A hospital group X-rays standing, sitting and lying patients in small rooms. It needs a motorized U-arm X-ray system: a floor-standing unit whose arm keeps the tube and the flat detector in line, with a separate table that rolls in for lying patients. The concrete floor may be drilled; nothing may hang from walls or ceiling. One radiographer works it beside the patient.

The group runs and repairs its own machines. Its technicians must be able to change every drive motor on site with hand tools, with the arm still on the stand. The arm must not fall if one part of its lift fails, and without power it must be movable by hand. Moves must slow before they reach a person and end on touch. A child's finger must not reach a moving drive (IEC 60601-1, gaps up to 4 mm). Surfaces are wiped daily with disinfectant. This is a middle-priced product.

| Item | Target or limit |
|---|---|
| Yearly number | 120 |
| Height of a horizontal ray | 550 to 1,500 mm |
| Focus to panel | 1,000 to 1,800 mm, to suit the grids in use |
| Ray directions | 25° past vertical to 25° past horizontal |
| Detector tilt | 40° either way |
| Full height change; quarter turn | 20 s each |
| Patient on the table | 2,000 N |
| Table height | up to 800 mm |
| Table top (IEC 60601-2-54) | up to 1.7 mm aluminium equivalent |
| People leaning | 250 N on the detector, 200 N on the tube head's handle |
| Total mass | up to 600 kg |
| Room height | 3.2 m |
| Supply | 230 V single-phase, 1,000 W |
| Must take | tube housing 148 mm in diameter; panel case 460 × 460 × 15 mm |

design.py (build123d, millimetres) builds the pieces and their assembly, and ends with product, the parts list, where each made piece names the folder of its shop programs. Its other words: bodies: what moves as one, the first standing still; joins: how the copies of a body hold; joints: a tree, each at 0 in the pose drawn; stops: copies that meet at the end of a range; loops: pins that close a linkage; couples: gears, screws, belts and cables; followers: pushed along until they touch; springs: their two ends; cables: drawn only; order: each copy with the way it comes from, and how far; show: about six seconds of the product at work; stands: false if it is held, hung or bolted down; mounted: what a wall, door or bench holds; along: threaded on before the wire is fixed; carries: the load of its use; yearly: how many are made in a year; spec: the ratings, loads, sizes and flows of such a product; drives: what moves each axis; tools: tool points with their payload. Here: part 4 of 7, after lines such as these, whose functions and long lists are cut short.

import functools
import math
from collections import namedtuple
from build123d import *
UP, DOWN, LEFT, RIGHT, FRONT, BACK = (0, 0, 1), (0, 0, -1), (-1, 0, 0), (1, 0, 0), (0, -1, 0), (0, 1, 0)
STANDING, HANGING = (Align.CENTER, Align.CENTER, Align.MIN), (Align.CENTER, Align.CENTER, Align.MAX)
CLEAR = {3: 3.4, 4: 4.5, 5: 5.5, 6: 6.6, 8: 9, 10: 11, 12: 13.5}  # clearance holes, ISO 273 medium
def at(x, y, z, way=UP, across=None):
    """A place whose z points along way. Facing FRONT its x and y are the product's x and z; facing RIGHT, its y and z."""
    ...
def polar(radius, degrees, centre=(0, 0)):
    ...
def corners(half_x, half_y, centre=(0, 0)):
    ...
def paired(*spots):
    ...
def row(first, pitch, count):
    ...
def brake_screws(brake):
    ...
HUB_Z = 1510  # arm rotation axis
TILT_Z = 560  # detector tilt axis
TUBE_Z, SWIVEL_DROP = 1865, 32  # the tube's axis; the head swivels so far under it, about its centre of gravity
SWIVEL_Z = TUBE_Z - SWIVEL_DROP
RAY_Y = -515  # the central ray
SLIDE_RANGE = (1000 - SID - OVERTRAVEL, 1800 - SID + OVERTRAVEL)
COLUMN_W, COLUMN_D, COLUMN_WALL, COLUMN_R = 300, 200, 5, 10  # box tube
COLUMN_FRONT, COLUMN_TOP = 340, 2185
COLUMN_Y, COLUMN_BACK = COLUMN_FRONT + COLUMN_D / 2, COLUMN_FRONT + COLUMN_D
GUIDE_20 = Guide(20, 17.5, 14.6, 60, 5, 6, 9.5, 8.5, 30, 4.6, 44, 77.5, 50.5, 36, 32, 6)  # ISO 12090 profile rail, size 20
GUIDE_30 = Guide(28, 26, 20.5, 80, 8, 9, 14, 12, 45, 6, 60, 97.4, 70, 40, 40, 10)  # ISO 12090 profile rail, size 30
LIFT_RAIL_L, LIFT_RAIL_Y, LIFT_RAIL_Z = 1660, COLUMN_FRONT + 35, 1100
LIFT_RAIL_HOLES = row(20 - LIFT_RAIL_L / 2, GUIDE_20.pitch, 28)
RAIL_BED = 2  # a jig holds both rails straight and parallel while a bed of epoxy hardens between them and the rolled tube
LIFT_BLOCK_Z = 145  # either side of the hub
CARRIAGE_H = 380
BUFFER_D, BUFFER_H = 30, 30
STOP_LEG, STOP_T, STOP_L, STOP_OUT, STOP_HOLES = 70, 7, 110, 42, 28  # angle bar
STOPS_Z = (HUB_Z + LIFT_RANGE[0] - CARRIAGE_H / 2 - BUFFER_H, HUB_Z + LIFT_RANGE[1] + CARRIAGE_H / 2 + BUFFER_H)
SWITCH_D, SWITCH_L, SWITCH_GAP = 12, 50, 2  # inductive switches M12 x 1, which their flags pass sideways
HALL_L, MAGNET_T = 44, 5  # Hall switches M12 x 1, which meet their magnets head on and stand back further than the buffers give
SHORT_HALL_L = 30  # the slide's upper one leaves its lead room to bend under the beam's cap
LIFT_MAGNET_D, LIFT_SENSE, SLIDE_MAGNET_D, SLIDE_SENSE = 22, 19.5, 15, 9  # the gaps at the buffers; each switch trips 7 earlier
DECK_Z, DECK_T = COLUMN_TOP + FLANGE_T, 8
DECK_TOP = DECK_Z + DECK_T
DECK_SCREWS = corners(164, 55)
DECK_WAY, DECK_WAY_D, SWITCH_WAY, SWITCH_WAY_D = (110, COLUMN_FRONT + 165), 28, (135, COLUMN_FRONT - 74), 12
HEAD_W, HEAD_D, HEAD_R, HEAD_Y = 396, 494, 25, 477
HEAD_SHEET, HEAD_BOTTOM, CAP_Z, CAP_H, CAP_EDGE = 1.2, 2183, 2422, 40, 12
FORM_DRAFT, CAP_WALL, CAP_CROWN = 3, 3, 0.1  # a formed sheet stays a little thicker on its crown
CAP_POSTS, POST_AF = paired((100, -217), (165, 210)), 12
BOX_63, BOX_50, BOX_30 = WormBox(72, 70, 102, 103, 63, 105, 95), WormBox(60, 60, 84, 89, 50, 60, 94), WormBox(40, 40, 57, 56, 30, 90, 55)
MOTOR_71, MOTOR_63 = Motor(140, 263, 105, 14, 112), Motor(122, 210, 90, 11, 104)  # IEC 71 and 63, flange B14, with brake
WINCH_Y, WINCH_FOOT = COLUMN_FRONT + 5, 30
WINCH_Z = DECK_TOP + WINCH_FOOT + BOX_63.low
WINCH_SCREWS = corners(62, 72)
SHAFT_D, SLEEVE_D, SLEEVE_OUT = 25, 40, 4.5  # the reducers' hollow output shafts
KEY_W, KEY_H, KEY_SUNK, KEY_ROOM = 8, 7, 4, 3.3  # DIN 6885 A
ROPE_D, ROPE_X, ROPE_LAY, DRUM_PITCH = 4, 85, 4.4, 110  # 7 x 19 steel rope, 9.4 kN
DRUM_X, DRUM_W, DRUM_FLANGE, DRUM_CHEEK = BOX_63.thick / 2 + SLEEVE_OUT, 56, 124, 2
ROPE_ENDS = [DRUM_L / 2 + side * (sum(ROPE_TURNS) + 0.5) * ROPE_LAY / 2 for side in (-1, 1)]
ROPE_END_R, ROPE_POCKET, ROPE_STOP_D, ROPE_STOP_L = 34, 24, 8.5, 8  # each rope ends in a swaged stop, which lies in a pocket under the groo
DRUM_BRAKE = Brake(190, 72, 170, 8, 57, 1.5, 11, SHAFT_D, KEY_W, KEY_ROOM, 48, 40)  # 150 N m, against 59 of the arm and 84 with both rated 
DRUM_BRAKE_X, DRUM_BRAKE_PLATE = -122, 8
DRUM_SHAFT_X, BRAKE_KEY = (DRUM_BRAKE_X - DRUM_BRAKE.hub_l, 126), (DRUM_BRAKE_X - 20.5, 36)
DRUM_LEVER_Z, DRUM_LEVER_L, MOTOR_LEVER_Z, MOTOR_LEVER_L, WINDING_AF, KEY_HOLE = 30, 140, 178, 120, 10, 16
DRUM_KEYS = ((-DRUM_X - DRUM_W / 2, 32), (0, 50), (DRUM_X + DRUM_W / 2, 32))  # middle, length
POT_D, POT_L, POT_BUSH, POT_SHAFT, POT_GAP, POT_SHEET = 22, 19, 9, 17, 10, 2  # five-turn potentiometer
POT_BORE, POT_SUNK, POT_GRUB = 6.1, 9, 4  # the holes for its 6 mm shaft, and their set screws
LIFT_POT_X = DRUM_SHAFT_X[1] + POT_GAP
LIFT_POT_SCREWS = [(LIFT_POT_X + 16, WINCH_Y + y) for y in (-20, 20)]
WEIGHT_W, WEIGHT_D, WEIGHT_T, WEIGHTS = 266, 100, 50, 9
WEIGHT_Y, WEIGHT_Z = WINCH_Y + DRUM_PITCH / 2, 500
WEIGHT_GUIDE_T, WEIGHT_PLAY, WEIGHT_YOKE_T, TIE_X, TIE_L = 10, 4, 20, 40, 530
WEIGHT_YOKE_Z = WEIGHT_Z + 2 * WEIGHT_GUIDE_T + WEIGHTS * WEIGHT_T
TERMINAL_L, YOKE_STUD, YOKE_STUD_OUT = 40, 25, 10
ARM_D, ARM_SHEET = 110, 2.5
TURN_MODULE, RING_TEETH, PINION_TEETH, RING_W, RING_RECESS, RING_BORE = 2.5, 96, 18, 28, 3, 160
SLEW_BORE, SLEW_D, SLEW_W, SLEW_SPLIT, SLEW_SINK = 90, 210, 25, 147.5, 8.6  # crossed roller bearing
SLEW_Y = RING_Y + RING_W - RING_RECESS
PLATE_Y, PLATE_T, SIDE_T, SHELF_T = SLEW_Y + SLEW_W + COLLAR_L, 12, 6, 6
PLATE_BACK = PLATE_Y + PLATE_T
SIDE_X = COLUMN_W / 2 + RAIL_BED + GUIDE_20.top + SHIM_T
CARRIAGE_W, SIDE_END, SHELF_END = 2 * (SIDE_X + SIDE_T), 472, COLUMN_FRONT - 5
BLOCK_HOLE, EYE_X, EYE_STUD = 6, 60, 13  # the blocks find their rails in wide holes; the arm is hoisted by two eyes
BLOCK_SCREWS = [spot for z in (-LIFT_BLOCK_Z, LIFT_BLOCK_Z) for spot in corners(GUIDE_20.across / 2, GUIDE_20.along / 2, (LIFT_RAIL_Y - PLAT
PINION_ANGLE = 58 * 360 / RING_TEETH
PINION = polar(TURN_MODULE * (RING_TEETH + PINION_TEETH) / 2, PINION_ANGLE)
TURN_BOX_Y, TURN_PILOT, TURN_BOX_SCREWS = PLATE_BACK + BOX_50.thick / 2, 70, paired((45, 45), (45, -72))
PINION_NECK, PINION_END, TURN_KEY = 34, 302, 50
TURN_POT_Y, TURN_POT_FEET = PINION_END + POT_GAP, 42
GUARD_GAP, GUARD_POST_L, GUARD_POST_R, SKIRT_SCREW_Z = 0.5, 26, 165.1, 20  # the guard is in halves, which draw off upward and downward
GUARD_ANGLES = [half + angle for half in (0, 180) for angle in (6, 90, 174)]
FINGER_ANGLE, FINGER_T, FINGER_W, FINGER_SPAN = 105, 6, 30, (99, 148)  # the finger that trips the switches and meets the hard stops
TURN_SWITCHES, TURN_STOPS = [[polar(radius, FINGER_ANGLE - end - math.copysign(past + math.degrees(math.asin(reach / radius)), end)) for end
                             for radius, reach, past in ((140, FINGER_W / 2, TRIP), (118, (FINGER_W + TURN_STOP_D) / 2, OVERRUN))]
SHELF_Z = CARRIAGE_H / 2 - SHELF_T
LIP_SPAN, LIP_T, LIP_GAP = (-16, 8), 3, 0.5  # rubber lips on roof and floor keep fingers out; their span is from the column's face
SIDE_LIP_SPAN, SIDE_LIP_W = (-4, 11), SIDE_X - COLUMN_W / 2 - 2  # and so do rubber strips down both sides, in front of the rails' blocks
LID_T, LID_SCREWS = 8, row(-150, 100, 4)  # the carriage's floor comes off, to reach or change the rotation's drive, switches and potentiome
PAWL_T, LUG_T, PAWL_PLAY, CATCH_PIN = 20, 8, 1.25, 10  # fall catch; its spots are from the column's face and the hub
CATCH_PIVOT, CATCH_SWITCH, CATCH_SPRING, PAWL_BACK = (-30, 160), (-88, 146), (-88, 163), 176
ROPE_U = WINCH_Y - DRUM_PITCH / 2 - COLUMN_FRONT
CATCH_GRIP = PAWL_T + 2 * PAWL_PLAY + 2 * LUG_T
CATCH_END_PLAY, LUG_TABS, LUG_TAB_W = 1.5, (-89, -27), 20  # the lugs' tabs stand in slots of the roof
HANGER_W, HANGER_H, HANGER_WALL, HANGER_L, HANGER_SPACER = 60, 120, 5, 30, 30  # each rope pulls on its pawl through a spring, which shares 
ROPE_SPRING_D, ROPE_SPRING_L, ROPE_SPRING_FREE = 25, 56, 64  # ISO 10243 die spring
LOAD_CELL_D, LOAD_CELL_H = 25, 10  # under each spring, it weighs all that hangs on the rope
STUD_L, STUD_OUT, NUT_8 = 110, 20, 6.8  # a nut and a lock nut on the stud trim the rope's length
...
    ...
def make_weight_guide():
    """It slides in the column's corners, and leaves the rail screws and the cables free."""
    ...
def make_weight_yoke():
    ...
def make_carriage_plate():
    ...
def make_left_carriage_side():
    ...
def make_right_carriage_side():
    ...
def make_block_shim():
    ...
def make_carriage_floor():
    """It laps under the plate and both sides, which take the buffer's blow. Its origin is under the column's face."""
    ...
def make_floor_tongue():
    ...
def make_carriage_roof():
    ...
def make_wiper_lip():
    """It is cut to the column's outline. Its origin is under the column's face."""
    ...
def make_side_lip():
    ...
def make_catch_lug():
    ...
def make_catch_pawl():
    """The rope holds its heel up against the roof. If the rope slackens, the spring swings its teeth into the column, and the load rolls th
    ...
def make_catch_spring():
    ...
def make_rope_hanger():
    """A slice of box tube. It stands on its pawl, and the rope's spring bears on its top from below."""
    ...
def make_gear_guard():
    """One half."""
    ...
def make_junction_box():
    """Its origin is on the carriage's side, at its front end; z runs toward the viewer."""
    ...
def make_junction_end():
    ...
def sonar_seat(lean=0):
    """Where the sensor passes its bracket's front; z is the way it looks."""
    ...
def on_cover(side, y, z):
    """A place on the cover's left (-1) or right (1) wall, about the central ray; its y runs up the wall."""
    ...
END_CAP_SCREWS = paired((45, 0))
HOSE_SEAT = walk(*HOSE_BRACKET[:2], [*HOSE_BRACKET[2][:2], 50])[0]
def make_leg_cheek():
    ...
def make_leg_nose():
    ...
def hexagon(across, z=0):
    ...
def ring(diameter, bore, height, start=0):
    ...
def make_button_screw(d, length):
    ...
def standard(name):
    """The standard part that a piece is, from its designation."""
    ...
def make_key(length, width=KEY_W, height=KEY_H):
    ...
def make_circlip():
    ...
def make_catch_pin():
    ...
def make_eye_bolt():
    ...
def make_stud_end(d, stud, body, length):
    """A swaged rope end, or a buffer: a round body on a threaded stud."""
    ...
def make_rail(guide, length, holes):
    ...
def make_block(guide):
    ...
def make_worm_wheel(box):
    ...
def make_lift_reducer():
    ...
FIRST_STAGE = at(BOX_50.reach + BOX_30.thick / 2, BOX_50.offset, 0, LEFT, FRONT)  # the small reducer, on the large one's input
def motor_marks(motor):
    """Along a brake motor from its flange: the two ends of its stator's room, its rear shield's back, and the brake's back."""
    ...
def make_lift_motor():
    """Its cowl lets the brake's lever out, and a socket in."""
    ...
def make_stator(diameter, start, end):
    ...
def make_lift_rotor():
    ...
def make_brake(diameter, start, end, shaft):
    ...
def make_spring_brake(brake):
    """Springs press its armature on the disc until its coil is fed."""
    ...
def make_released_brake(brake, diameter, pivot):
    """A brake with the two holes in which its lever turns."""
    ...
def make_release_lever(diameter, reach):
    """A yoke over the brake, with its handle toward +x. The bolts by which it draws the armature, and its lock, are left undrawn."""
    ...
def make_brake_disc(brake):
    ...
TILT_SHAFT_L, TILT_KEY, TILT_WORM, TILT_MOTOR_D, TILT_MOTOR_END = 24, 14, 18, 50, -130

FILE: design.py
def make_tilt_motor():
    """It hangs below z = 0, with its output toward +z and its motor toward -x."""
    with BuildPart() as case:
        with BuildSketch():
            RectangleRounded(50, 48, 5)
        extrude(amount=-TILT_BOX)
        with Locations(at(-25, TILT_WORM, -TILT_BOX / 2, LEFT)):
            Cylinder(TILT_MOTOR_D / 2, -25 - TILT_MOTOR_END, align=STANDING)
        fillet(case.faces().sort_by(Axis.X)[0].edges(), 5)
        add(ring(TILT_PILOT - 0.04, 24, 2))
        revolve(stepped((TILT_SHAFT + 0.1, -33), (28.2, -19), (TILT_SHAFT + 0.1, 0), start=-44), Axis.Z, mode=Mode.SUBTRACT)
        with Locations(TILT_BOX_SCREWS):
            Hole(CLEAR[5] / 2)
    return case.part


def make_tilt_output():
    with BuildPart() as shaft:
        revolve(stepped((TILT_SHAFT - 0.02, -32.9), (28, -19.1), (TILT_SHAFT - 0.02, TILT_SHAFT_L), start=-43.5), Axis.Z)
        with Locations(at(TILT_SHAFT / 2 - 2.5, 0, TILT_SHAFT_L - TILT_KEY / 2 - 2, RIGHT, UP)):
            add(make_key(TILT_KEY, 4, 4))
    return shaft.part


GRID_MOTOR_L, GRID_SHAFT_FLAT = 66, 1.5


def make_grid_motor():
    with BuildPart() as case:
        revolve(stepped((28, -26), (37, 0), (12, 4), start=-GRID_MOTOR_L), Axis.Z)
        revolve(stepped((10.1, -6), (4.1, 4), start=-10), Axis.Z, mode=Mode.SUBTRACT)
        with Locations([(0, y) for y in GRID_MOTOR_SCREWS]):
            Hole(1.5, 6)
    return case.part


def make_grid_motor_shaft():
    with BuildPart() as shaft:
        revolve(stepped((10, -6.05), (4, CRANK_Z + CRANK_L - 1 - FLOOR_Z), start=-9.95), Axis.Z)
        with Locations((0, -GRID_SHAFT_FLAT, CRANK_Z - FLOOR_Z)):
            Box(6, 2, CRANK_L, align=(Align.CENTER, Align.MAX, Align.MIN), mode=Mode.SUBTRACT)
    return shaft.part


# ================================================================ Bought sensors, switches and cabinet gear
def make_switch(length):
    """Its sensing face is z = 0, and its lead leaves at the other end."""
    with BuildPart() as switch:
        revolve(stepped((SWITCH_D - 1.6, 0.5), (SWITCH_D, length - 3), (SWITCH_D - 2, length)), Axis.Z)
    return switch.part


def make_pot():
    with BuildPart() as pot:
        revolve(stepped((POT_D, 0), (10, POT_BUSH), start=-POT_L), Axis.Z)
        revolve(stepped((14.1, -3), (6.1, POT_BUSH), start=-14), Axis.Z, mode=Mode.SUBTRACT)
    return pot.part


def make_pot_shaft():
    with BuildPart() as shaft:
        revolve(stepped((14, -3.05), (6, POT_SHAFT), start=-13.95), Axis.Z)
    return shaft.part


def make_draw_wire():
    with BuildPart() as sensor:
        with Locations((-2, 5)):
            Box(30, 48, WIRE_BOX_H - 3, align=STANDING)
        fillet(sensor.edges().filter_by(Axis.X).group_by(Axis.Z)[-1], 8)
        Cylinder(4, WIRE_BOX_H, align=STANDING)
        with Locations(WIRE_SCREWS):
            Hole(2, 9)
    return sensor.part


def make_plunger_body():
    """Its nose is z = 0. The spring behind the ball is left undrawn."""
    with BuildPart() as body:
        Cylinder(6, PLUNGER_L, align=STANDING)
        chamfer(body.edges().filter_by(GeomType.CIRCLE), 1)
        revolve(stepped((PLUNGER_BALL - 0.2, 0.5), (PLUNGER_BALL + 0.1, 16)), Axis.Z, mode=Mode.SUBTRACT)
        extrude(hexagon(6, PLUNGER_L), -4.8, mode=Mode.SUBTRACT)
    return body.part


def make_plunger():
    """The ball, as it lies in a detent."""
    with BuildPart() as ball:
        with Locations((0, 0, math.sqrt(PLUNGER_BALL**2 - DETENT_HOLE**2) / 2 - PLUNGER_GAP)):
            Sphere(PLUNGER_BALL / 2)
    return ball.part


def make_stop_body():
    with BuildPart() as body:
        revolve(stepped((22, 0), (29.5, 11), start=-13), Axis.Z)
        with Locations((0, 0, 11)):
            Hole(9.15, 6)
    return body.part


def make_stop_head():
    with BuildPart() as head:
        revolve(stepped((18, 20), (40, 39), start=10.2), Axis.Z)
        fillet(rims(head, (40, 39)), 9.5)
    return head.part


def make_stop_contacts():
    with BuildPart() as contacts:
        with Locations((0, 0, -13)):
            Box(29.5, 29.5, 6, align=HANGING)
            Box(19.7, 38, 34, align=HANGING)
        add(ring(26, 22, 3, -13))
    return contacts.part


def make_hand_control():
    """Two magnets in its back park it. It has the console's ten keys, and a stop button in its end."""
    width, length, depth = HAND_CONTROL
    with BuildPart() as case:
        with BuildSketch():
            RectangleRounded(width, length, 10)
        extrude(amount=depth)
        fillet(case.faces().sort_by(Axis.Z)[-1].edges(), 5)
        with BuildSketch(Plane.XY.offset(depth)), GridLocations(26, 28, 2, 5):
            Circle(9)
        extrude(amount=KEY_RISE)
        with Locations(at(0, length / 2, depth / 2, BACK)):
            Hole(7.1, 14)
        with Locations(HAND_MAGNETS):
            Hole(HAND_MAGNET_D / 2 + 0.25, MAGNET_T)
    return case.part


def make_hand_stop():
    with BuildPart() as head:
        revolve(stepped((14, 8), (30, 22), start=-8), Axis.Z)
        fillet(rims(head, (30, 22)), 6)
    return head.part


def make_motor_socket():
    """Its foot is stuck on; the plug goes in from +x."""
    with BuildPart() as socket:
        Box(MOTOR_PLUG_L, 30, 2, align=(Align.MIN, Align.CENTER, Align.MIN))
        Box(MOTOR_PLUG_L, 22, 2 * MOTOR_PLUG_H - 2, align=(Align.MIN, Align.CENTER, Align.MIN))
        with Locations((MOTOR_PLUG_L, 0, MOTOR_PLUG_H)):
            Box(20, 18, 15, mode=Mode.SUBTRACT)
    return socket.part


def make_motor_plug():
    with BuildPart() as plug:
        with Locations((MOTOR_PLUG_L, 0, MOTOR_PLUG_H)):
            Box(MOTOR_PLUG_L, 22, 2 * MOTOR_PLUG_H - 4, align=(Align.MIN, Align.CENTER, Align.CENTER))
            Box(19, 17.8, 14.8)
        with Locations((MOTOR_PLUG_L, 0, 2 * MOTOR_PLUG_H - 2)):  # its latch
            Box(20, 6, 2, align=STANDING)
    return plug.part


def make_fitting(hose):
    """A hose's cuff. It seats on z = 0, with its thread toward -z."""
    with BuildPart() as fitting:
        revolve(stepped((hose.thread, 0), (hose.collar, 8), (hose.collar - 4, FITTING_L), bore=hose.thread - 8, start=-FITTING_NECK), Axis.Z)
        with Locations((0, 0, FITTING_L)):
            Hole(hose.d / 2 + 0.5, FITTING_L - 8)
    return fitting.part


def make_gland():
    with BuildPart() as gland:
        revolve(stepped((20, 0), (22, 26), start=-9), Axis.Z)
        fillet(rims(gland, (22, 26)), 4)
        extrude(hexagon(24), 4)
        Hole(5)
    return gland.part


def make_device(unit, slots=0):
    """A cabinet device on two lugs, with a step for its terminals at either end, and its vents."""
    with BuildPart() as device:
        Box(unit.w, unit.h, 0.6 * unit.d, align=STANDING)
        Box(unit.w, 0.7 * unit.h, unit.d, align=STANDING)
        Box(16, unit.h + 26, 2, align=STANDING)
        with Locations([(0, side * (unit.h / 2 + 7)) for side in (-1, 1)]):
            Hole(CLEAR[4] / 2)
        if slots:
            with Locations((0, 0, unit.d)), GridLocations(unit.w / (slots + 1), 1, slots, 1):
                Box(3, 0.45 * unit.h, 6, mode=Mode.SUBTRACT)
    return device.part


def make_main_switch():
    """A breaker whose shaft carries its knob out through the cabinet's cover."""
    front = CABINET_D - CHASSIS_T
    with BuildPart() as switch:
        add(make_device(BREAKER))
        revolve(stepped((8, front - 4), (SWITCH_KNOB_D, front + 4), start=BREAKER.d), Axis.Z)
        with Locations((0, 0, front + 4)):
            Box(8, SWITCH_KNOB_D - 4, 14, align=STANDING)
    return switch.part


def make_earth_lug():
    with BuildPart() as lug:
        with BuildSketch():
            Circle(5)
            Rectangle(5, 18, align=(Align.CENTER, Align.MIN))
            Circle(2.65, mode=Mode.SUBTRACT)
        extrude(amount=1)
    return lug.part


def make_cable_tie(foot):
    """A tie round a bundle along z, through a mount whose back lies at x = foot."""
    with BuildPart() as tie:
        add(ring(ARM_TIE_D + 2.6, ARM_TIE_D, 4.8, -2.4))
        with Locations((foot, 0, 0)):
            Box(foot - ARM_TIE_D / 2, 28, 28, align=(Align.MAX, Align.CENTER, Align.CENTER))
        with Locations((0, ARM_TIE_D / 2 + 3.5, 0)):  # its ratchet head
            Box(8, 5.6, 8)
    return tie.part


def make_grommet(hole, wall):
    """Its slit skirt springs out behind the wall."""
    with BuildPart() as grommet:
        revolve(stepped((hole + 0.8, -wall - 0.1), (hole - 0.1, 0), (hole + 3, 1.5), bore=hole - 2.5, start=-wall - 2.5), Axis.Z)
        chamfer(rims(grommet, (hole + 0.8, -wall - 2.5)), 1)
        with BuildSketch():
            with PolarLocations(0, 2, 45, 180):
                Rectangle(hole + 2, 1)
        extrude(amount=-wall - 2.5, mode=Mode.SUBTRACT)
    return grommet.part


def make_blanking_plug(wall):
    with BuildPart() as plug:
        add(make_grommet(KEY_HOLE, wall))
        Cylinder(KEY_HOLE / 2 + 1.5, 1.5, align=STANDING)
    return plug.part


# ================================================================ Bought imaging units: the tube's and the collimator's origin is the tube's middle, with x along it
TUBE_WALL, TUBE_END, ANODE_X = 7, 16, 12


def make_tube_housing():
    with BuildPart() as horn:
        Cylinder(HORN_D / 2, HORN_Y[1] - HORN_Y[0], align=STANDING)
        with Locations(at(0, 0, HORN_Y[1] - PLUG_Y, BACK)):
            Cylinder(PLUG_D / 2, PLUG_Z - HORN_Z + PLUG_D / 2, align=STANDING)
        fillet([*rims(horn, (HORN_D, 0), (HORN_D, HORN_Y[1] - HORN_Y[0])), horn.edges().sort_by(Axis.Y)[-1]], 8)
    with BuildPart() as housing:
        Cylinder(TUBE_D / 2, TUBE_L, rotation=(0, 90, 0))
        fillet(housing.edges().filter_by(GeomType.CIRCLE), 2.5)
        with Locations([at(x, HORN_Y[1], z, FRONT) for x, z in paired((HORN_X, HORN_Z))]):
            add(horn.part)
        with Locations((0, 0, PORT_Z)):
            Cylinder(PORT_D / 2, 40, align=STANDING)
            Hole(22, 4)
            with Locations(PORT_SCREWS):
                Hole(3, 12)
        Cylinder(TUBE_D / 2 - TUBE_WALL, TUBE_L - 2 * TUBE_END, rotation=(0, 90, 0), mode=Mode.SUBTRACT)
        Cylinder(15, TUBE_L, rotation=(0, 90, 0), mode=Mode.SUBTRACT)
        with Locations([at(side * TUBE_L / 2, y, z, RIGHT) for side in (-1, 1) for y, z in END_CAP_SCREWS]):
            Hole(2, 11)
    return housing.part


def make_tube_insert():
    """The glass envelope, along z from the cathode's end."""
    with BuildPart() as glass:
        revolve(stepped((30, -130), (96, 50), (50, 170), (30, TUBE_L / 2 - 5), start=5 - TUBE_L / 2), Axis.Z)
        revolve(stepped((14, -127), (90, 47), (44, 167), (14, TUBE_L / 2), start=-TUBE_L / 2), Axis.Z, mode=Mode.SUBTRACT)
    return glass.part


def make_anode():
    with BuildPart() as anode:
        revolve(stepped((74, ANODE_X), (12, 55), (40, 150), (14, TUBE_L / 2 - 5), (30, TUBE_L / 2), start=-2), Axis.Z)
        chamfer(rims(anode, (74, -2)), 4)
    return anode.part


def make_cathode():
    with BuildPart() as cathode:
        revolve(stepped((30, 5 - TUBE_L / 2), (14, -127), (26, -48), (64, -42), start=-TUBE_L / 2), Axis.Z)
        with Locations((0, -20, -42)):  # the cup with the two filaments
            Cylinder(10, 24, align=STANDING)
    return cathode.part


COLLIMATOR_BOTTOM, COLLIMATOR_FRONT = COLLIMATOR_TOP - COLLIMATOR_H, COLLIMATOR_Y - COLLIMATOR_D / 2
COLLAR_OUTSIDE, COLLAR_SCREW_Z, WINDOW_W, FACIA_T = 130, PORT_Z - 10, 134, 1.5
CHIN_R, CHIN_H, ACCESSORY_H = 8, 13, 13
COLLAR_SCREWS = [at(*polar(PORT_RING_D / 2 + 9, a), COLLAR_SCREW_Z, (*polar(1, a), 0), UP) for a in row(45, 90, 4)]
KNOBS = [at(x, COLLIMATOR_FRONT, z, FRONT) for x, z in paired((KNOB_X, KNOB_Z))]

RAY_SONAR = at(0, COLLIMATOR_BACK, RAY_SONAR_Z, BACK, DOWN)


def collimator_neck(play=0):
    return stepped((80 + 2 * play, COLLIMATOR_TOP + 7), (96 + 2 * play, COLLIMATOR_TOP + 13 + play), start=COLLIMATOR_TOP)


def make_collimator_collar():
    """It is screwed fast on the port ring. The case turns in it against a friction ring, which is left undrawn."""
    with BuildPart() as collar:
        revolve(stepped((COLLAR_OUTSIDE - 14, COLLIMATOR_TOP + 14), (COLLAR_OUTSIDE, PORT_Z - 2), start=COLLIMATOR_TOP + 0.05), Axis.Z)
        with Locations([at(*polar(COLLAR_OUTSIDE / 2, a), COLLAR_SCREW_Z, (*polar(1, a), 0), UP) for a in row(0, 30, 12)]):
            add(make_button_screw(4, 2))
        revolve(collimator_neck(0.05), Axis.Z, mode=Mode.SUBTRACT)
        revolve(stepped((THROAT_D, PORT_Z - PORT_RING_L), (PORT_RING_D + 0.3, PORT_Z), start=COLLIMATOR_TOP), Axis.Z, mode=Mode.SUBTRACT)
        with Locations(COLLAR_SCREWS):
            Hole(2.5, 12)
    return collar.part


def make_collimator():
    with BuildPart() as case:
        with BuildSketch(Plane((0, COLLIMATOR_Y + FACIA_T / 2, COLLIMATOR_BOTTOM))):
            RectangleRounded(COLLIMATOR_W, COLLIMATOR_D - FACIA_T, 3)
        extrude(amount=COLLIMATOR_H)
        revolve(collimator_neck(), Axis.Z)
        with BuildSketch(Plane.YZ), Locations((COLLIMATOR_FRONT + FACIA_T, COLLIMATOR_BOTTOM)):  # the rounded chin under the facia
            Rectangle(2 * CHIN_R, 2 * CHIN_R)
            with Locations((CHIN_R, CHIN_R)):
                Circle(CHIN_R, mode=Mode.SUBTRACT)
        extrude(amount=COLLIMATOR_W / 2, both=True, mode=Mode.SUBTRACT)
        with BuildSketch(Plane.XZ):  # accessory rails
            for side in (-1, 1):
                Polygon(*[(side * x, COLLIMATOR_BOTTOM + z) for x, z in ((86, 0), (86, -ACCESSORY_H), (70, -ACCESSORY_H), (70, -10), (80, -10), (80, -5), (72, -5), (72, 0))][::-side], align=None)
        extrude(amount=COLLIMATOR_D / 2 - 8, both=True)
        with Locations([at(x, y, COLLIMATOR_BOTTOM - ACCESSORY_H, DOWN) for x, y in paired((81, -75), (81, 0))]):  # their screws
            add(make_button_screw(4, 2))
        with Locations([at(x, y, COLLIMATOR_BOTTOM - ACCESSORY_H, DOWN) for x, y in paired((81, 75))]):  # and their latch pins
            add(make_stud_end(4, 2, 7, 9))
        with Locations((0, COLLIMATOR_Y, COLLIMATOR_TOP - COLLIMATOR_H / 2)):
            Box(COLLIMATOR_W - 10, COLLIMATOR_D - 12, COLLIMATOR_H - 10, mode=Mode.SUBTRACT)
        with Locations((0, 0, COLLIMATOR_BOTTOM)):
            Box(WINDOW_W, WINDOW_W, 12, mode=Mode.SUBTRACT)
        revolve(stepped((THROAT_D, PORT_Z), start=COLLIMATOR_TOP - 6), Axis.Z, mode=Mode.SUBTRACT)
        with Locations(RAY_SONAR), Locations(SONAR_FEET):
            Hole(2, 10)
        with Locations(KNOBS):
            Hole(3.05, 10)
    return case.part


def make_collimator_facia():
    """The front panel with its two scales and the lamp's button."""
    with BuildPart() as facia:
        with BuildSketch(Plane(at(0, COLLIMATOR_FRONT, COLLIMATOR_BOTTOM + CHIN_H, FRONT))):
            RectangleRounded(COLLIMATOR_W - 4, COLLIMATOR_H - CHIN_H - 2, 3, align=(Align.CENTER, Align.MIN))
        extrude(amount=-FACIA_T)
        with Locations(at(0, COLLIMATOR_FRONT, KNOB_Z + 18, FRONT)):
            add(make_stud_end(10, FACIA_T, 17, 5))
        with Locations(KNOBS):
            Hole(3.05)
        for knob, side in zip(KNOBS, (1, -1)):
            with BuildSketch(Plane(knob)):
                for radius in row(26, 6, 4):
                    SlotArc(Edge.make_three_point_arc(*[polar(radius, -90 + side * a) for a in (-8, KNOB_SWEEP / 2, KNOB_SWEEP + 3)]), 0.7)
                for a in row(-90, side * KNOB_SWEEP / 7, 8):
                    with Locations(polar(35, a)):
                        Rectangle(23, 0.7, rotation=a)
            extrude(amount=-0.3, mode=Mode.SUBTRACT)
    return facia.part


def make_knob():
    with BuildPart() as knob:
        revolve(stepped((14, -7.6), (6, 0.3), (KNOB_D - 6, 5), (KNOB_D, 22), start=-12), Axis.Z)
        fillet(rims(knob, (KNOB_D, 22)), 4)
        with Locations((0, 3 - KNOB_D / 2, 0.3)):  # its pointer
            Box(2, 10, 3, align=STANDING)
    return knob.part


def make_collimator_window():
    with BuildPart() as window:
        with Locations((0, 0, COLLIMATOR_BOTTOM)):
            Box(WINDOW_W, WINDOW_W, 2, align=STANDING)
            for turn in (0, 90):  # the cross
                Box(WINDOW_W - 10, 0.8, 0.6, rotation=(0, 0, turn), mode=Mode.SUBTRACT)
    return window.part


def make_shutters():
    """Two crossed pairs of lead blades, half open."""
    with BuildPart() as blades:
        for z, turn in ((COLLIMATOR_BOTTOM + 20, 0), (COLLIMATOR_BOTTOM + 23, 90)):
            with Locations((0, COLLIMATOR_Y, z)), PolarLocations(60, 2, turn):
                Box(44, COLLIMATOR_D - 12, 3, align=STANDING)
    return blades.part


def make_field_mirror():
    with BuildPart() as mirror_glass:
        with Locations(Location((0, 0, KNOB_Z), (-45, 0, 0))):
            Box(COLLIMATOR_W - 10, 70, 2)
    return mirror_glass.part


def make_field_lamp():
    with BuildPart() as lamp:
        with Locations(at(0, COLLIMATOR_BACK - 6, KNOB_Z, FRONT)):
            Cylinder(12, 20, align=STANDING)
            Cylinder(6, 42, align=STANDING)
    return lamp.part


DISPLAY_BACK, GLASS = 63, (154, 86)


def make_display():
    with BuildPart() as display:
        with BuildSketch(Plane.XY.offset(DISPLAY_BACK)):
            RectangleRounded(SCREEN_W + 12, SCREEN_H + 8, 3)
        extrude(amount=CONSOLE_D - 5 - DISPLAY_BACK)
        with BuildSketch(Plane.XY.offset(DISPLAY_BACK)):
            RectangleRounded(SCREEN_W, SCREEN_H, 3)
        extrude(amount=FACE_Z + KEYPAD_T - DISPLAY_BACK)
        add(make_screen(), mode=Mode.SUBTRACT)
    return display.part


def make_screen():
    with BuildPart() as screen:
        with Locations((0, 0, FACE_Z + KEYPAD_T)):
            Box(*GLASS, 2, align=HANGING)
    return screen.part


def make_panel():
    with BuildPart() as panel:
        with BuildSketch():
            RectangleRounded(PANEL_W, PANEL_W, 8)
        extrude(amount=PANEL_T)
        with Locations(PANEL_SCREWS):
            Hole(2, 8)
    return panel.part


def make_chamber():
    with BuildPart() as chamber:
        with BuildSketch():
            RectangleRounded(PANEL_W, PANEL_W, 8)
        extrude(amount=CHAMBER_T)
        with BuildSketch(), Locations(CHAMBER_SCREWS):
            RectangleRounded(16, 24, 3)
            Circle(CLEAR[4] / 2, mode=Mode.SUBTRACT)
        extrude(amount=CHAMBER_EAR_T)
    return chamber.part


def make_grid():
    """The grid in its carrier, with a grip at one end and a strike plate at the other. Its origin is on the frame."""
    (left, right), middle = GRID_SPAN, GRID_RISE + GRID_T / 2
    with BuildPart() as grid:
        with Locations(((left + right) / 2 - 0.5, 0, middle)):
            Box(right - left - 1, GRID_W, GRID_T)
        with Locations((left, 0, middle)):
            Box(12, GRID_W, GRID_END_H, align=(Align.MIN, Align.CENTER, Align.CENTER))
            Box(22, 100, 4)
            with Locations((-11, 0)):
                Box(3, 100, GRID_END_H)
        with Locations((*GRID_CATCH, middle)):
            Box(1.2, 22, GRID_END_H, align=(Align.MAX, Align.CENTER, Align.CENTER))
    return grid.part


def make_grid_catch():
    """Its poles are x = 0."""
    with BuildPart() as catch:
        Box(14, 24, 13, align=(Align.MIN, Align.CENTER, Align.MIN))
        with Locations((1, 0)):
            Box(13, 46, 3, align=(Align.MIN, Align.CENTER, Align.MIN))
        with Locations(GRID_CATCH_HOLES):
            Hole(CLEAR[3] / 2)
    return catch.part


def make_flap_seal():
    with BuildPart() as seal:
        with BuildSketch():
            RectangleRounded(SEAL_L, SEAL_H, SEAL_W)
            Rectangle(SEAL_L - 2 * SEAL_W - 2, SEAL_H - 2 * SEAL_W, mode=Mode.SUBTRACT)
        extrude(amount=SEAL_T)
    return seal.part


def make_hinge_leaf(fixed):
    """Its origin is the pin's middle, with x along it. The fixed leaf lies toward -y, and holds the pin."""
    pitch = HINGE_L / KNUCKLES
    places = [at(x, 0, 0, RIGHT) for x in row((pitch - HINGE_L) / 2, pitch, KNUCKLES)]
    with BuildPart() as leaf:
        with Locations((0, (-HINGE_LEAF if fixed else HINGE_LEAF) / 2, -HINGE_D / 2 if fixed else -HINGE_T)):
            Box(HINGE_L, HINGE_LEAF, HINGE_T, align=STANDING)
        with Locations(places[fixed::2]):
            Cylinder(HINGE_D / 2 + 0.2, pitch + 0.2, mode=Mode.SUBTRACT)
        with Locations(places[not fixed::2]):
            Cylinder(HINGE_D / 2 - 0.02, pitch - 0.2)
        with Locations(at(0, 0, 0, RIGHT)):
            Cylinder(1 if fixed else 1.05, HINGE_L, mode=Mode.ADD if fixed else Mode.SUBTRACT)
    return leaf.part


def make_face_plate():
    with BuildPart() as plate:
        with BuildSketch():
            RectangleRounded(*FACE_PLATE, 8)
            with Locations([(x + math.copysign(SONAR_HOLE / 2, x), y) for x, y in TOP_SONARS]):
                SlotCenterToCenter(SONAR_HOLE, SONAR_HOLE, mode=Mode.SUBTRACT)
        extrude(amount=FACE_PLATE_T)
    return plate.part


def make_tray_bumper():
    with BuildPart() as bumper:
        with BuildSketch():
            RectangleRounded(*TRAY_BUMPER[:2], 30)
        extrude(amount=TRAY_BUMPER[2])
        fillet(bumper.faces().sort_by(Axis.Z)[-1].edges(), 15)
    return bumper.part


# ================================================================ Bought table fittings: a castor's origin is its seat, and it trails toward +x
AXLE = at(CASTOR_TRAIL, 0, WHEEL_D / 2 - CASTOR_H, FRONT)


def make_castor_head():
    with BuildPart() as head:
        revolve(stepped((17, -7.9), (12, -5), (50, 0), (12, 25), start=-9.9), Axis.Z)
        fillet(rims(head, (50, 0)), 2.5)
    return head.part


def make_castor_fork():
    axle = WHEEL_D / 2 - CASTOR_H
    with BuildPart() as fork:
        add(ring(50, 0, 2.5, -7.7))
        with BuildSketch(Plane.XZ) as leg:
            Polygon((17, -5.2), (-17, -5.2), (-17, -8), polar(10, 210, (CASTOR_TRAIL, axle)), polar(10, 15, (CASTOR_TRAIL, axle)), align=None)
            with Locations((CASTOR_TRAIL, axle)):
                Circle(10.4)
        extrude(amount=20.5, both=True)
        with Locations((0, 0, -7.7)):
            Box(4 * WHEEL_D, 36, CASTOR_H, align=HANGING, mode=Mode.SUBTRACT)
        with BuildSketch(Plane.XZ):  # the brake's pedal, released
            add(band(polar(WHEEL_D / 2 + 4.5, 122, (CASTOR_TRAIL, axle)), 32, [(WHEEL_D / 2 + 4.5, -60), (6, 28), 30], -2.5))
        extrude(amount=18, both=True)
        with Locations(AXLE):
            Cylinder(4, 47)
        Hole(6.1, 8)
    return fork.part


def make_castor_wheel():
    with BuildPart() as wheel:
        with Locations(AXLE):
            Cylinder(WHEEL_D / 2, 32)
            fillet(wheel.edges().filter_by(GeomType.CIRCLE), 6.4)
            Cylinder(0.37 * WHEEL_D, 32, mode=Mode.SUBTRACT)
            Cylinder(0.37 * WHEEL_D, 16)
            Cylinder(9.2, 35.6)
            Cylinder(4.1, 36, mode=Mode.SUBTRACT)
    return wheel.part


def make_tube_plug():
    with BuildPart() as plug:
        for inset, depth, mode in ((0, 5, Mode.ADD), (FOOT_WALL - 0.03, -14, Mode.ADD), (5.8, -14, Mode.SUBTRACT)):
            with BuildSketch():
                RectangleRounded(FOOT_W - 2 * inset, FOOT_W - 2 * inset, 6 - inset)
            extrude(amount=depth, mode=mode)
        fillet(plug.faces().sort_by(Axis.Z)[-1].edges(), 2)
    return plug.part


# ================================================================ Places
def spun(degrees):
    return Rot(0, 0, degrees)


def on(frame, spots, z=0, way=UP):
    """Places at these spots of a frame's plane, z above it."""
    return [frame * at(x, y, z, way) for x, y in spots]


def hub(y, way=FRONT):
    return at(0, y, HUB_Z, way)


def tip(y, way=FRONT):
    return at(0, y, TILT_Z, way)


def swivel(y, way=FRONT):
    return at(0, y, SWIVEL_Z, way)


def before_tube(y, way=FRONT):
    return at(0, y, TUBE_Z, way)


def ray(z, way=UP, across=RIGHT):
    return at(0, RAY_Y, z, way, across)


SIDES = ((-1, LEFT), (1, RIGHT))
LIFT_RAILS = [at(side * (COLUMN_W / 2 + RAIL_BED), LIFT_RAIL_Y, LIFT_RAIL_Z, way, UP) for side, way in SIDES]
LIFT_STOPS = [at(0, COLUMN_FRONT, STOPS_Z[0], DOWN, LEFT), at(0, COLUMN_FRONT, STOPS_Z[1])]
WINCH, WEIGHT = at(0, WINCH_Y, WINCH_Z, RIGHT), at(0, WEIGHT_Y, WEIGHT_Z)
LIFT_MOTOR = WINCH * at(BOX_63.reach, BOX_63.offset, 0, RIGHT, UP)
DRUMS = [at(side * DRUM_X, WINCH_Y, WINCH_Z, way) for side, way in SIDES]
ROPE_STOP_R = ROPE_END_R + math.sqrt(ROPE_POCKET**2 - ROPE_STOP_D**2) / 2
DRUM_BRAKE_SEAT, YOKE_TOP = at(DRUM_BRAKE_X, WINCH_Y, WINCH_Z, LEFT), Pos(0, WEIGHT_Y, WEIGHT_YOKE_Z + WEIGHT_YOKE_T)
DRUM_LEVER, MOTOR_LEVER = Pos(0, 0, DRUM_LEVER_Z) * spun(-90), Pos(0, 0, MOTOR_LEVER_Z) * spun(180)  # each about its brake
HEAD = at(0, HEAD_Y, DECK_Z)
CARRIAGE_SIDES = [at(side * SIDE_X, PLATE_BACK, HUB_Z, way) for side, way in SIDES]
CATCHES = [at(side * ROPE_X, COLUMN_FRONT, HUB_Z, RIGHT) for side in (-1, 1)]
CATCH_PINS = [at(side * (ROPE_X + CATCH_GRIP / 2), COLUMN_FRONT + CATCH_PIVOT[0], HUB_Z + CATCH_PIVOT[1], way) for side, way in SIDES]
HANGERS = on(Pos(0, COLUMN_FRONT, HUB_Z), paired((ROPE_X, ROPE_U)), PAWL_BACK + HANGER_SPACER)
ROPE_SPRING_Z = HANGER_H - HANGER_WALL - ROPE_SPRING_L
STUD_TOP = ROPE_SPRING_Z - LOAD_CELL_H - STUD_OUT + STUD_L
GUARD_POSTS = [hub(PLATE_Y) * spun(angle) * Pos(GUARD_POST_R, 0) for angle in GUARD_ANGLES]
TURN_BOX = at(PINION[0], TURN_BOX_Y, HUB_Z + PINION[1], BACK)
TURN_PINION = TURN_BOX * spun(180 - PINION_ANGLE + 180 / PINION_TEETH)
TURN_MOTOR = TURN_BOX * FIRST_STAGE * at(BOX_30.reach, BOX_30.offset, 0, RIGHT, DOWN)
JUNCTION = at(CARRIAGE_W / 2, JUNCTION_Y[0], JUNCTION_Z, FRONT)
BED, SCREW, NUT = Pos(0, 0, BED_FOOT), Pos(SCREW_X, SCREW_Y, BED_FOOT), Pos(SCREW_X, SCREW_Y, NUT_Z - NUT_BLOCK_H / 2)
FLOATING_END, SLIDE_MOTOR = Pos(SCREW_X, SCREW_Y, BED_HEAD - FLOATING_L), Pos(SLIDE_MOTOR_X, SCREW_Y, BED_FOOT)
PULLEYS = [Pos(x, SCREW_Y, PULLEY_Z) for x in (SLIDE_MOTOR_X, SCREW_X)]
SCREW_BRAKE_SEAT, SWIVEL_BRAKE_SEAT = SCREW * at(0, 0, SCREW_BRAKE_Z, DOWN), swivel(SUPPORT_Y)
BEAM_RAIL, LINK = at(0, 0, RAIL_Z, FRONT, UP), at(SLIDER_X[1], 0, NUT_Z, RIGHT)
BLADE, MOTOR_SOCKET = at(0, BLADE_Y + BLADE_T, NUT_Z, FRONT), at(MOTOR_PLUG[0], ARM_SHEET, MOTOR_PLUG[1], BACK)
SHOULDER_HATCH, BELT_HATCH = hub(ARM_D + COVER_SHEET) * Pos(*HATCH), at(BELT_HATCH_X, ARM_D / 2, HUB_Z + SHOULDER_BOTTOM, DOWN)
NECKS = [tip(YOKE_Y, BACK), swivel(CRADLE_Y, BACK)]
TILT_MOTOR = tip(TILT_BOX_Y) * Pos(*TILT_PINION)
TILT_OUTPUT = TILT_MOTOR * spun(TILT_ANGLES[0] - 180 + 180 / PINION_TEETH)
TUBE, CONSOLE_BACK, CABINET = ray(TUBE_Z), before_tube(CONSOLE_Y), at(0, COLUMN_BACK, CABINET_Z)
TRUNNIONS = [TUBE * at(side * TRUNNION_X, 0, 0, RIGHT) for side in (-1, 1)]
END_CAPS = [TUBE * at(side * TUBE_L / 2, 0, 0, way) for side, way in SIDES]
PLUNGER, SUPPORT_WAY = Pos(0, PLUNGER_Y, SWIVEL_Z + DETENT_D / 2 + PLUNGER_GAP), Pos(SUPPORT_WAY_X, SUPPORT_Y - SUPPORT_FOOT_T - SUPPORT_L / 2, SWIVEL_Z + SUPPORT_W / 2)
STOP_BUTTONS = [at(CABINET_W / 2, CABINET_Y, STOP_BUTTON_Z, RIGHT), CONSOLE_BACK * at(*STOP_WELL, BACK), ray(DETECTOR_SEAM) * on_cover(1, *DETECTOR_STOP)]
HAND = at(0, COLUMN_BACK + CABINET_D, HAND_CONTROL_Z, BACK, LEFT)
HAND_STOP = HAND * at(0, HAND_CONTROL[1] / 2, HAND_CONTROL[2] / 2, BACK)
FLAP = ray(DETECTOR_SEAM) * on_cover(-1, 0, GRID_SLOT_Z)
FLAP_HINGE = FLAP * Pos(0, HINGE_Y, HINGE_D / 2)
GRID_MOTOR, GRID_FRAME_TOP = Pos(CRANK_X, RAY_Y, FLOOR_Z), GRID_Z + GRID_FRAME_T
CRANK = GRID_MOTOR * Pos(0, 0, CRANK_Z - FLOOR_Z) * spun(-90)
SONAR_BRACKETS = [*[ray(FLOOR_Z) * at(side * SIDE_SONAR[0], SIDE_SONAR[1], 0, DOWN, way) for side, way in SIDES], at(END_SONAR[0], CRADLE_Y, TUBE_Z + END_SONAR[1], BACK), TUBE * RAY_SONAR]
SONAR_SEATS = [place * sonar_seat(lean) for place, lean in zip(SONAR_BRACKETS, (0, 0, 0, RAY_SONAR_LEAN))]
SONARS = [*on(ray(DETECTOR_TOP), TOP_SONARS, 0, DOWN), *[seat * at(0, 0, SONAR_OUT - SONAR_SHEET, DOWN) for seat in SONAR_SEATS]]
SONAR_NUTS = [*on(ray(FLOOR_Z), TOP_SONARS, 0, DOWN), *[seat * at(0, 0, z, way) for seat in SONAR_SEATS for z, way in ((-SONAR_SHEET, DOWN), (0, UP))]]
CONTROL = at(0, COLUMN_BACK, CONTROL_Z, BACK, LEFT)
TABLE = Pos(TABLE_X, RAY_Y, 0)
TABLE_CORNERS = [TABLE * at(x, y, TABLE_H, *((RIGHT, BACK) if y < 0 else (LEFT, FRONT))) for x, y in corners((TABLE_L - CORNER_T) / 2, TABLE_W / 2)]
CASTORS = [TABLE * at(x, y, CASTOR_H, UP, BACK) for x, y in corners(LEG_X, CASTOR_Y)]

# A potentiometer's place is its seat, with its shaft toward +z: lift, rotation, tilt.
POTS = [at(LIFT_POT_X, WINCH_Y, WINCH_Z, LEFT), at(PINION[0], TURN_POT_Y, HUB_Z + PINION[1], FRONT), tip(TILT_BOX_Y) * Pos(*TILT_POT)]
POT_PINION = POTS[2] * Pos(0, 0, POT_BUSH + 0.5) * spun(180 / PINION_TEETH)
# A switch's place is its sensing face, with the distance to its lock nut's seat and the side that the nut is on.
SLIDE_ENDS = [NUT_Z + end + math.copysign(NUT_BLOCK_H / 2 + SLIDE_SENSE, end) for end in SLIDE_RANGE]
HALL_OUT = BUFFER_H - MAGNET_T - LIFT_SENSE
HALL_SWITCHES = [
    *[(stop * Pos(-STOP_HOLES, -STOP_OUT, -HALL_OUT), HALL_OUT + STOP_T, UP) for stop in LIFT_STOPS],
    (at(*SLIDE_SWITCH, SLIDE_ENDS[0], DOWN), SLIDE_ENDS[0] - BED_FOOT, DOWN), (at(*SLIDE_SWITCH, SLIDE_ENDS[1]), BED_HEAD - SLIDE_ENDS[1], DOWN)]
SWITCHES = [
    *[(at(side * (ROPE_X + PAWL_T / 2 + SWITCH_GAP), COLUMN_FRONT + CATCH_SWITCH[0], HUB_Z + CATCH_SWITCH[1], way), LUG_T + PAWL_PLAY - SWITCH_GAP, UP) for side, way in SIDES],
    *[(place, PLATE_BACK - SLEW_Y - SLEW_W - FINGER_T - SWITCH_GAP, UP) for place in on(hub(SLEW_Y + SLEW_W + FINGER_T + SWITCH_GAP), TURN_SWITCHES, 0, DOWN)],
    *[(place, TILT_PLATE_T + 0.5, UP) for place in on(tip(TILT_PLATE_Y - 0.5), TILT_SWITCHES, 0, DOWN)]]
GRID_SENSOR = (ray(GRID_Z - 1) * at(*GRID_SWITCH, 0, DOWN), GRID_Z - 1 - FLOOR_Z, UP)
# A cuff's place is its seat, with the wall's thickness: junction box to tube and floor, tube head, cabinet right and left; junction box to arm, arm.
THICK_CUFFS = [*[(at(HOSE_X, y, JUNCTION_Z - JUNCTION_H / 2, DOWN), JUNCTION_SHEET) for y in HOSE_Y[1:]],
               (TUBE * at(HOSE_BRACKET_X, *HOSE_SEAT, (0, 1, 1)), HOSE_BRACKET_T),
               *[(at(side * CABINET_W / 2, CABINET_Y, CABINET_HOSE_Z, way), CHASSIS_T) for side, way in SIDES[::-1]]]
THIN_CUFFS = [(at(HOSE_X, HOSE_Y[0], JUNCTION_Z - JUNCTION_H / 2, DOWN), JUNCTION_SHEET), (at(BEAM_W / 2, *ARM_HOSE, RIGHT), RIGHT_SHEET)]

# An earth screw's place is its seat, with the lug's tail toward +y: column, carriage, arm, cradle.
EARTHS = [at(EARTH[0], COLUMN_BACK + CHASSIS_T, EARTH[1], BACK, LEFT), at(CARRIAGE_W / 2, *CARRIAGE_EARTH, RIGHT), at(ROOT_RIB_X, ARM_D / 2, ARM_EARTH_Z, RIGHT),
          before_tube(CRADLE_Y - CRADLE_T) * Pos(*CRADLE_EARTH)]
BED_SEATS = on(at(0, ARM_D, 0, FRONT), BED_SCREWS, 0, DOWN)
LID_SEATS = [at(x, PLATE_Y + PLATE_T / 2, HUB_Z - CARRIAGE_H / 2, DOWN) for x in LID_SCREWS]
ROOT_RIB = at(ROOT_RIB_X, ARM_D / 2, HUB_Z + sum(SHOULDER_INSIDE) / 2, LEFT, UP)
GLANDS = [at(-CABINET_W / 2, CABINET_Y, z, LEFT) for z in (MAINS_Z, CORD_Z)]
CABINET_SEATS = [CABINET * at(x, CABINET_D, z, BACK) for x, z in CABINET_SCREWS]
COVER_SCREWS = [*[half * place for half in HEAD_HALVES for place in HEAD_SCREWS], *[place * Pos(0, 0, COVER_WASHER_T) for place in CABINET_SEATS],
                *on(SHOULDER_HATCH, HATCH_SCREWS, 0, DOWN), *on(tip(ARM_D + COVER_SHEET), TIP_SCREWS, 0, DOWN),
                *on(hub(ARM_D), [(x, BEAM_TOP - BEAM_CAP_DOWN) for x in BEAM_CAP_SCREWS], 0, DOWN), *on(BELT_HATCH, BELT_HATCH_SCREWS, COVER_SHEET)]
COVER_NUTS = [place * at(0, 0, -grip, DOWN) for place, grip in zip(COVER_SCREWS[6:], [COVER_WASHER_T + COVER_SHEET + CHASSIS_T] * 6 + [COVER_SHEET + ARM_SHEET] * 7 + [2 * ARM_SHEET] * 2 + [COVER_SHEET + RIGHT_SHEET] * 4)]


def mounted(unit):
    return [at(x, COLUMN_BACK + CHASSIS_T, z, BACK) for x, z in unit.spots]


if __name__ == "__main__":
    block_20, drum, guard, pot, pot_shaft = make_block(GUIDE_20), make_drum(), make_gear_guard(), make_pot(), make_pot_shaft()
    weight, lug, rail_cap, leg_cheek, leg_nose = make_weight(), make_catch_lug(), ring(GUIDE_30.head, 0, 3.3, -3.3), make_leg_cheek(), make_leg_nose()
    thick_cuff, thin_cuff, circlip = make_fitting(THICK_HOSE), make_fitting(THIN_HOSE), make_circlip()
    assembly = Compound(children=[
        # Column
        Pos(0, COLUMN_Y, 0) * make_base_plate(),  # Base plate-1
        Pos(0, COLUMN_Y, 0) * make_column(),  # Column-1
        Pos(0, COLUMN_Y, COLUMN_TOP) * make_column_flange(),  # Column flange-1
        *[place * make_lift_stop() for place in LIFT_STOPS],  # Lift stop
        *[place * at(STOP_HOLES, -STOP_OUT, 0, DOWN) * make_stud_end(8, 20, BUFFER_D, BUFFER_H) for place in LIFT_STOPS],  # Buffer
        *[place * make_rail(GUIDE_20, LIFT_RAIL_L, LIFT_RAIL_HOLES) for place in LIFT_RAILS],  # Lift rail
        *[place * make_rail_bed() for place in LIFT_RAILS],  # Rail bed
        *[rail * Pos(x, 0, GUIDE_20.height - GUIDE_20.sink) * standard("Lift rail screw") for rail in LIFT_RAILS for x in LIFT_RAIL_HOLES],  # Lift rail screw
        HEAD * make_deck(),  # Deck-1
        *[place * standard("Deck screw") for place in on(Pos(0, COLUMN_Y, DECK_TOP), DECK_SCREWS)],  # Deck screw
        HEAD_HALVES[0] * make_front_head_cover(),  # Front head cover-1
        HEAD_HALVES[1] * make_rear_head_cover(),  # Rear head cover-1
        HEAD_HALVES[1] * WINDING_HOLE * make_blanking_plug(HEAD_SHEET),  # Head plug-1
        *[place * make_cap_post() for place in on(HEAD, CAP_POSTS, DECK_T)],  # Cap post
        *[place * standard("Post screw") for place in on(HEAD, CAP_POSTS, 0, DOWN)],  # Post screw
        Pos(0, HEAD_Y, CAP_Z) * make_column_cap(),  # Column cap-1
        *[place * standard("Cap washer") for place in on(Pos(0, HEAD_Y, CAP_Z + CAP_H), CAP_POSTS, CAP_CROWN)],  # Cap washer
        *[place * standard("Cap screw") for place in on(Pos(0, HEAD_Y, CAP_Z + CAP_H), CAP_POSTS, CAP_CROWN + 1.6)],  # Cap screw
        *[place * standard("Cover screw") for place in COVER_SCREWS],  # Cover screw
        *[place * standard("Cover nut") for place in COVER_NUTS],  # Cover nut
        Pos(*DECK_WAY, DECK_TOP) * make_grommet(DECK_WAY_D, DECK_T),  # Deck grommet-1
        Pos(*SWITCH_WAY, DECK_TOP) * make_grommet(SWITCH_WAY_D, DECK_T),  # Switch grommet-1
        # Winch and counterweight
        WINCH * make_lift_reducer(),  # Lift reducer-1
        WINCH * make_worm_wheel(BOX_63),  # Lift worm wheel-1
        LIFT_MOTOR * make_lift_motor(),  # Lift motor-1
        LIFT_MOTOR * make_stator(MOTOR_71.body - 30, *motor_marks(MOTOR_71)[:2]),  # Lift stator-1
        LIFT_MOTOR * make_lift_rotor(),  # Lift rotor-1
        LIFT_MOTOR * make_released_brake(make_brake(0.7 * MOTOR_71.body, *motor_marks(MOTOR_71)[2:], MOTOR_71.shaft), 0.7 * MOTOR_71.body, MOTOR_LEVER),  # Lift brake-1
        LIFT_MOTOR * MOTOR_LEVER * make_release_lever(0.7 * MOTOR_71.body, MOTOR_LEVER_L),  # Lift brake lever-1
        *[place * standard("Winch screw") for place in on(Pos(0, WINCH_Y, DECK_TOP + WINCH_FOOT), WINCH_SCREWS)],  # Winch screw
        WINCH * make_drum_shaft(),  # Drum shaft-1
        *[WINCH * at(SHAFT_D / 2 - KEY_SUNK, 0, z, RIGHT, UP) * make_key(length) for z, length in DRUM_KEYS[::2]],  # Drum key
        *[frame * at(SHAFT_D / 2 - KEY_SUNK, 0, 0, RIGHT, UP) * make_key(TURN_KEY) for frame in (WINCH, TURN_PINION)],  # Reducer key
        *[place * Pos(0, 0, DRUM_CHEEK) * drum for place in DRUMS],  # Drum
        *[place * Pos(0, 0, z) * make_drum_cheek() for place in DRUMS for z in (0, DRUM_W - DRUM_CHEEK)],  # Drum cheek
        *[place * at(-ROPE_STOP_R, 0, DRUM_CHEEK + z, RIGHT) * ring(ROPE_STOP_D, ROPE_D, ROPE_STOP_L) for place in DRUMS for z in ROPE_ENDS],  # Rope stop
        *[place * circlip for place in (*[seat * Pos(0, 0, DRUM_W) for seat in DRUMS], TURN_PINION * Pos(0, 0, BOX_50.thick / 2 + SLEEVE_OUT))],  # Circlip
        DRUM_BRAKE_SEAT * make_drum_brake_plate(),  # Drum brake plate-1
        DRUM_BRAKE_SEAT * make_released_brake(make_spring_brake(DRUM_BRAKE), DRUM_BRAKE.d, DRUM_LEVER),  # Drum brake-1
        DRUM_BRAKE_SEAT * DRUM_LEVER * make_release_lever(DRUM_BRAKE.d, DRUM_LEVER_L),  # Drum brake lever-1
        DRUM_BRAKE_SEAT * make_brake_disc(DRUM_BRAKE),  # Drum brake disc-1
        WINCH * at(SHAFT_D / 2 - KEY_SUNK, 0, BRAKE_KEY[0], RIGHT, UP) * make_key(BRAKE_KEY[1]),  # Brake key-1
        *[place * standard("Drum brake screw") for place in on(DRUM_BRAKE_SEAT, brake_screws(DRUM_BRAKE), DRUM_BRAKE.seat)],  # Drum brake screw
        Pos(LIFT_POT_X, WINCH_Y, WINCH_Z) * make_lift_pot_bracket(),  # Lift pot bracket-1
        *[place * pot for place in POTS],  # Potentiometer
        *[place * pot_shaft for place in POTS],  # Potentiometer shaft
        *[place * Pos(0, 0, POT_SHEET) * standard("Pot nut") for place in POTS[:2]],  # Pot nut
        *[place * standard("Pot bracket screw") for place in on(Pos(0, 0, DECK_TOP + POT_SHEET), LIFT_POT_SCREWS) + on(TURN_BOX, paired((TURN_POT_FEET, 0)), BOX_50.thick / 2 + POT_SHEET)],  # Pot bracket screw
        *[place * standard("Shaft set screw") for place in (WINCH * at(13, 0, DRUM_SHAFT_X[1] - POT_GRUB, RIGHT), TURN_PINION * at(13, 0, PINION_END - POT_GRUB - TURN_BOX_Y, RIGHT), CRANK * at(0, -10 - GRID_SHAFT_FLAT, CRANK_L / 2, FRONT))],  # Shaft set screw
        *[WEIGHT * Pos(0, 0, z) * make_weight_guide() for z in (0, WEIGHT_GUIDE_T + WEIGHTS * WEIGHT_T)],  # Weight guide
        *[WEIGHT * Pos(0, 0, z) * weight for z in row(WEIGHT_GUIDE_T, WEIGHT_T, WEIGHTS)],  # Weight
        Pos(0, WEIGHT_Y, WEIGHT_YOKE_Z) * make_weight_yoke(),  # Weight yoke-1
        *[place * standard("Tie rod") for place in on(WEIGHT, paired((TIE_X, 0)), TIE_L - 20)],  # Tie rod
        *[place * standard("Tie washer") for place in on(WEIGHT, paired((TIE_X, 0)), 0, DOWN)],  # Tie washer
        *[place * standard("Tie nut") for place in on(WEIGHT, paired((TIE_X, 0)), -2.5, DOWN) + on(YOKE_TOP, paired((TIE_X, 0)))],  # Tie nut
        *[place * make_stud_end(8, YOKE_STUD, 10, TERMINAL_L) for place in on(YOKE_TOP, paired((ROPE_X, 0)), YOKE_STUD_OUT)],  # Rope end
        *[place * make_switch(SWITCH_L) for place, reach, way in [*SWITCHES, GRID_SENSOR]],  # Limit switch
        *[place * make_switch(HALL_L) for place, reach, way in HALL_SWITCHES[:3]],  # Hall switch
        HALL_SWITCHES[3][0] * make_switch(SHORT_HALL_L),  # Short Hall switch-1
        *[place * at(0, 0, reach, way) * standard("Switch nut") for place, reach, way in [*SWITCHES, *HALL_SWITCHES, GRID_SENSOR]],  # Switch nut
        # Lift carriage
        hub(PLATE_BACK) * make_carriage_plate(),  # Carriage plate-1
        CARRIAGE_SIDES[0] * make_left_carriage_side(),  # Left carriage side-1
        CARRIAGE_SIDES[1] * make_right_carriage_side(),  # Right carriage side-1
        Pos(0, COLUMN_FRONT, HUB_Z - CARRIAGE_H / 2) * make_carriage_floor(),  # Carriage floor-1
        at(PINION[0], PLATE_BACK - 1, HUB_Z - CARRIAGE_H / 2 + LID_T, FRONT) * make_floor_tongue(),  # Floor tongue-1
        *[place * Pos(0, 0, 1) * standard("Floor screw") for place in LID_SEATS],  # Floor screw
        Pos(0, COLUMN_FRONT, HUB_Z + SHELF_Z) * make_carriage_roof(),  # Carriage roof-1
        *[Pos(0, COLUMN_FRONT, z) * make_wiper_lip() for z in (HUB_Z + CARRIAGE_H / 2, HUB_Z - CARRIAGE_H / 2 - LIP_T)],  # Wiper lip
        *[Pos(side * (SIDE_X - SIDE_LIP_W / 2), COLUMN_FRONT + sum(SIDE_LIP_SPAN) / 2, HUB_Z) * make_side_lip() for side in (-1, 1)],  # Side lip
        *[Pos(side * EYE_X, PLATE_Y + PLATE_T / 2, HUB_Z + CARRIAGE_H / 2) * make_eye_bolt() for side in (-1, 1)],  # Eye bolt
        *[rail * Pos(HUB_Z - LIFT_RAIL_Z + z, 0, 0) * block_20 for rail in LIFT_RAILS for z in (-LIFT_BLOCK_Z, LIFT_BLOCK_Z)],  # Lift block
        *[rail * Pos(HUB_Z - LIFT_RAIL_Z + z, 0, GUIDE_20.top) * make_block_shim() for rail in LIFT_RAILS for z in (-LIFT_BLOCK_Z, LIFT_BLOCK_Z)],  # Block shim
        *[at(-side * STOP_HOLES, COLUMN_FRONT - STOP_OUT, HUB_Z + side * (CARRIAGE_H / 2 + MAGNET_T), (0, 0, -side)) * standard("Lift magnet") for side in (-1, 1)],  # Lift magnet
        at(CARRIAGE_W / 2, *JUNCTION_WAY, RIGHT) * make_grommet(JUNCTION_WAY_D, SIDE_T),  # Junction grommet-1
        *[place * standard("Lift block screw") for side in CARRIAGE_SIDES for place in on(side, BLOCK_SCREWS, SIDE_T)],  # Lift block screw
        *[place * Pos(0, 0, z) * lug for place in CATCHES for z in (-CATCH_GRIP / 2, CATCH_GRIP / 2 - LUG_T)],  # Catch lug
        *[place * make_catch_pawl() for place in CATCHES],  # Catch pawl
        *[place * at(*CATCH_SPRING, 0, BACK) * make_catch_spring() for place in CATCHES],  # Catch spring
        *[place * make_catch_pin() for place in CATCH_PINS],  # Catch pin
        *[place * Pos(0, 0, -CATCH_GRIP - CATCH_END_PLAY - 1) * spun(90) * standard("Catch clip") for place in CATCH_PINS],  # Catch clip
        *[place * ring(14, 8.4, HANGER_SPACER, -HANGER_SPACER) for place in HANGERS],  # Hanger spacer
        *[place * make_rope_hanger() for place in HANGERS],  # Rope hanger
        *[place * Pos(0, 0, HANGER_WALL) * standard("Hanger screw") for place in HANGERS],  # Hanger screw
        *[place * Pos(0, 0, ROPE_SPRING_Z) * ring(ROPE_SPRING_D, ROPE_SPRING_D / 2, ROPE_SPRING_L) for place in HANGERS],  # Rope spring
        *[place * at(0, 0, ROPE_SPRING_Z, DOWN) * ring(LOAD_CELL_D, 8.4, LOAD_CELL_H) for place in HANGERS],  # Load cell
        *[place * Pos(0, 0, STUD_TOP) * make_stud_end(8, STUD_L, 10, TERMINAL_L) for place in HANGERS],  # Rope stud
        *[place * standard("Rope nut") for place in [hanger * at(0, 0, ROPE_SPRING_Z - LOAD_CELL_H - z, DOWN) for hanger in HANGERS for z in (0, NUT_8)] + on(YOKE_TOP, paired((ROPE_X, 0)))],  # Rope nut
        JUNCTION * make_junction_box(),  # Junction box-1
        *[JUNCTION * Pos(0, 0, z) * make_junction_end() for z in (-JUNCTION_SHEET, JUNCTION_Y[0] - JUNCTION_Y[1])],  # Junction end
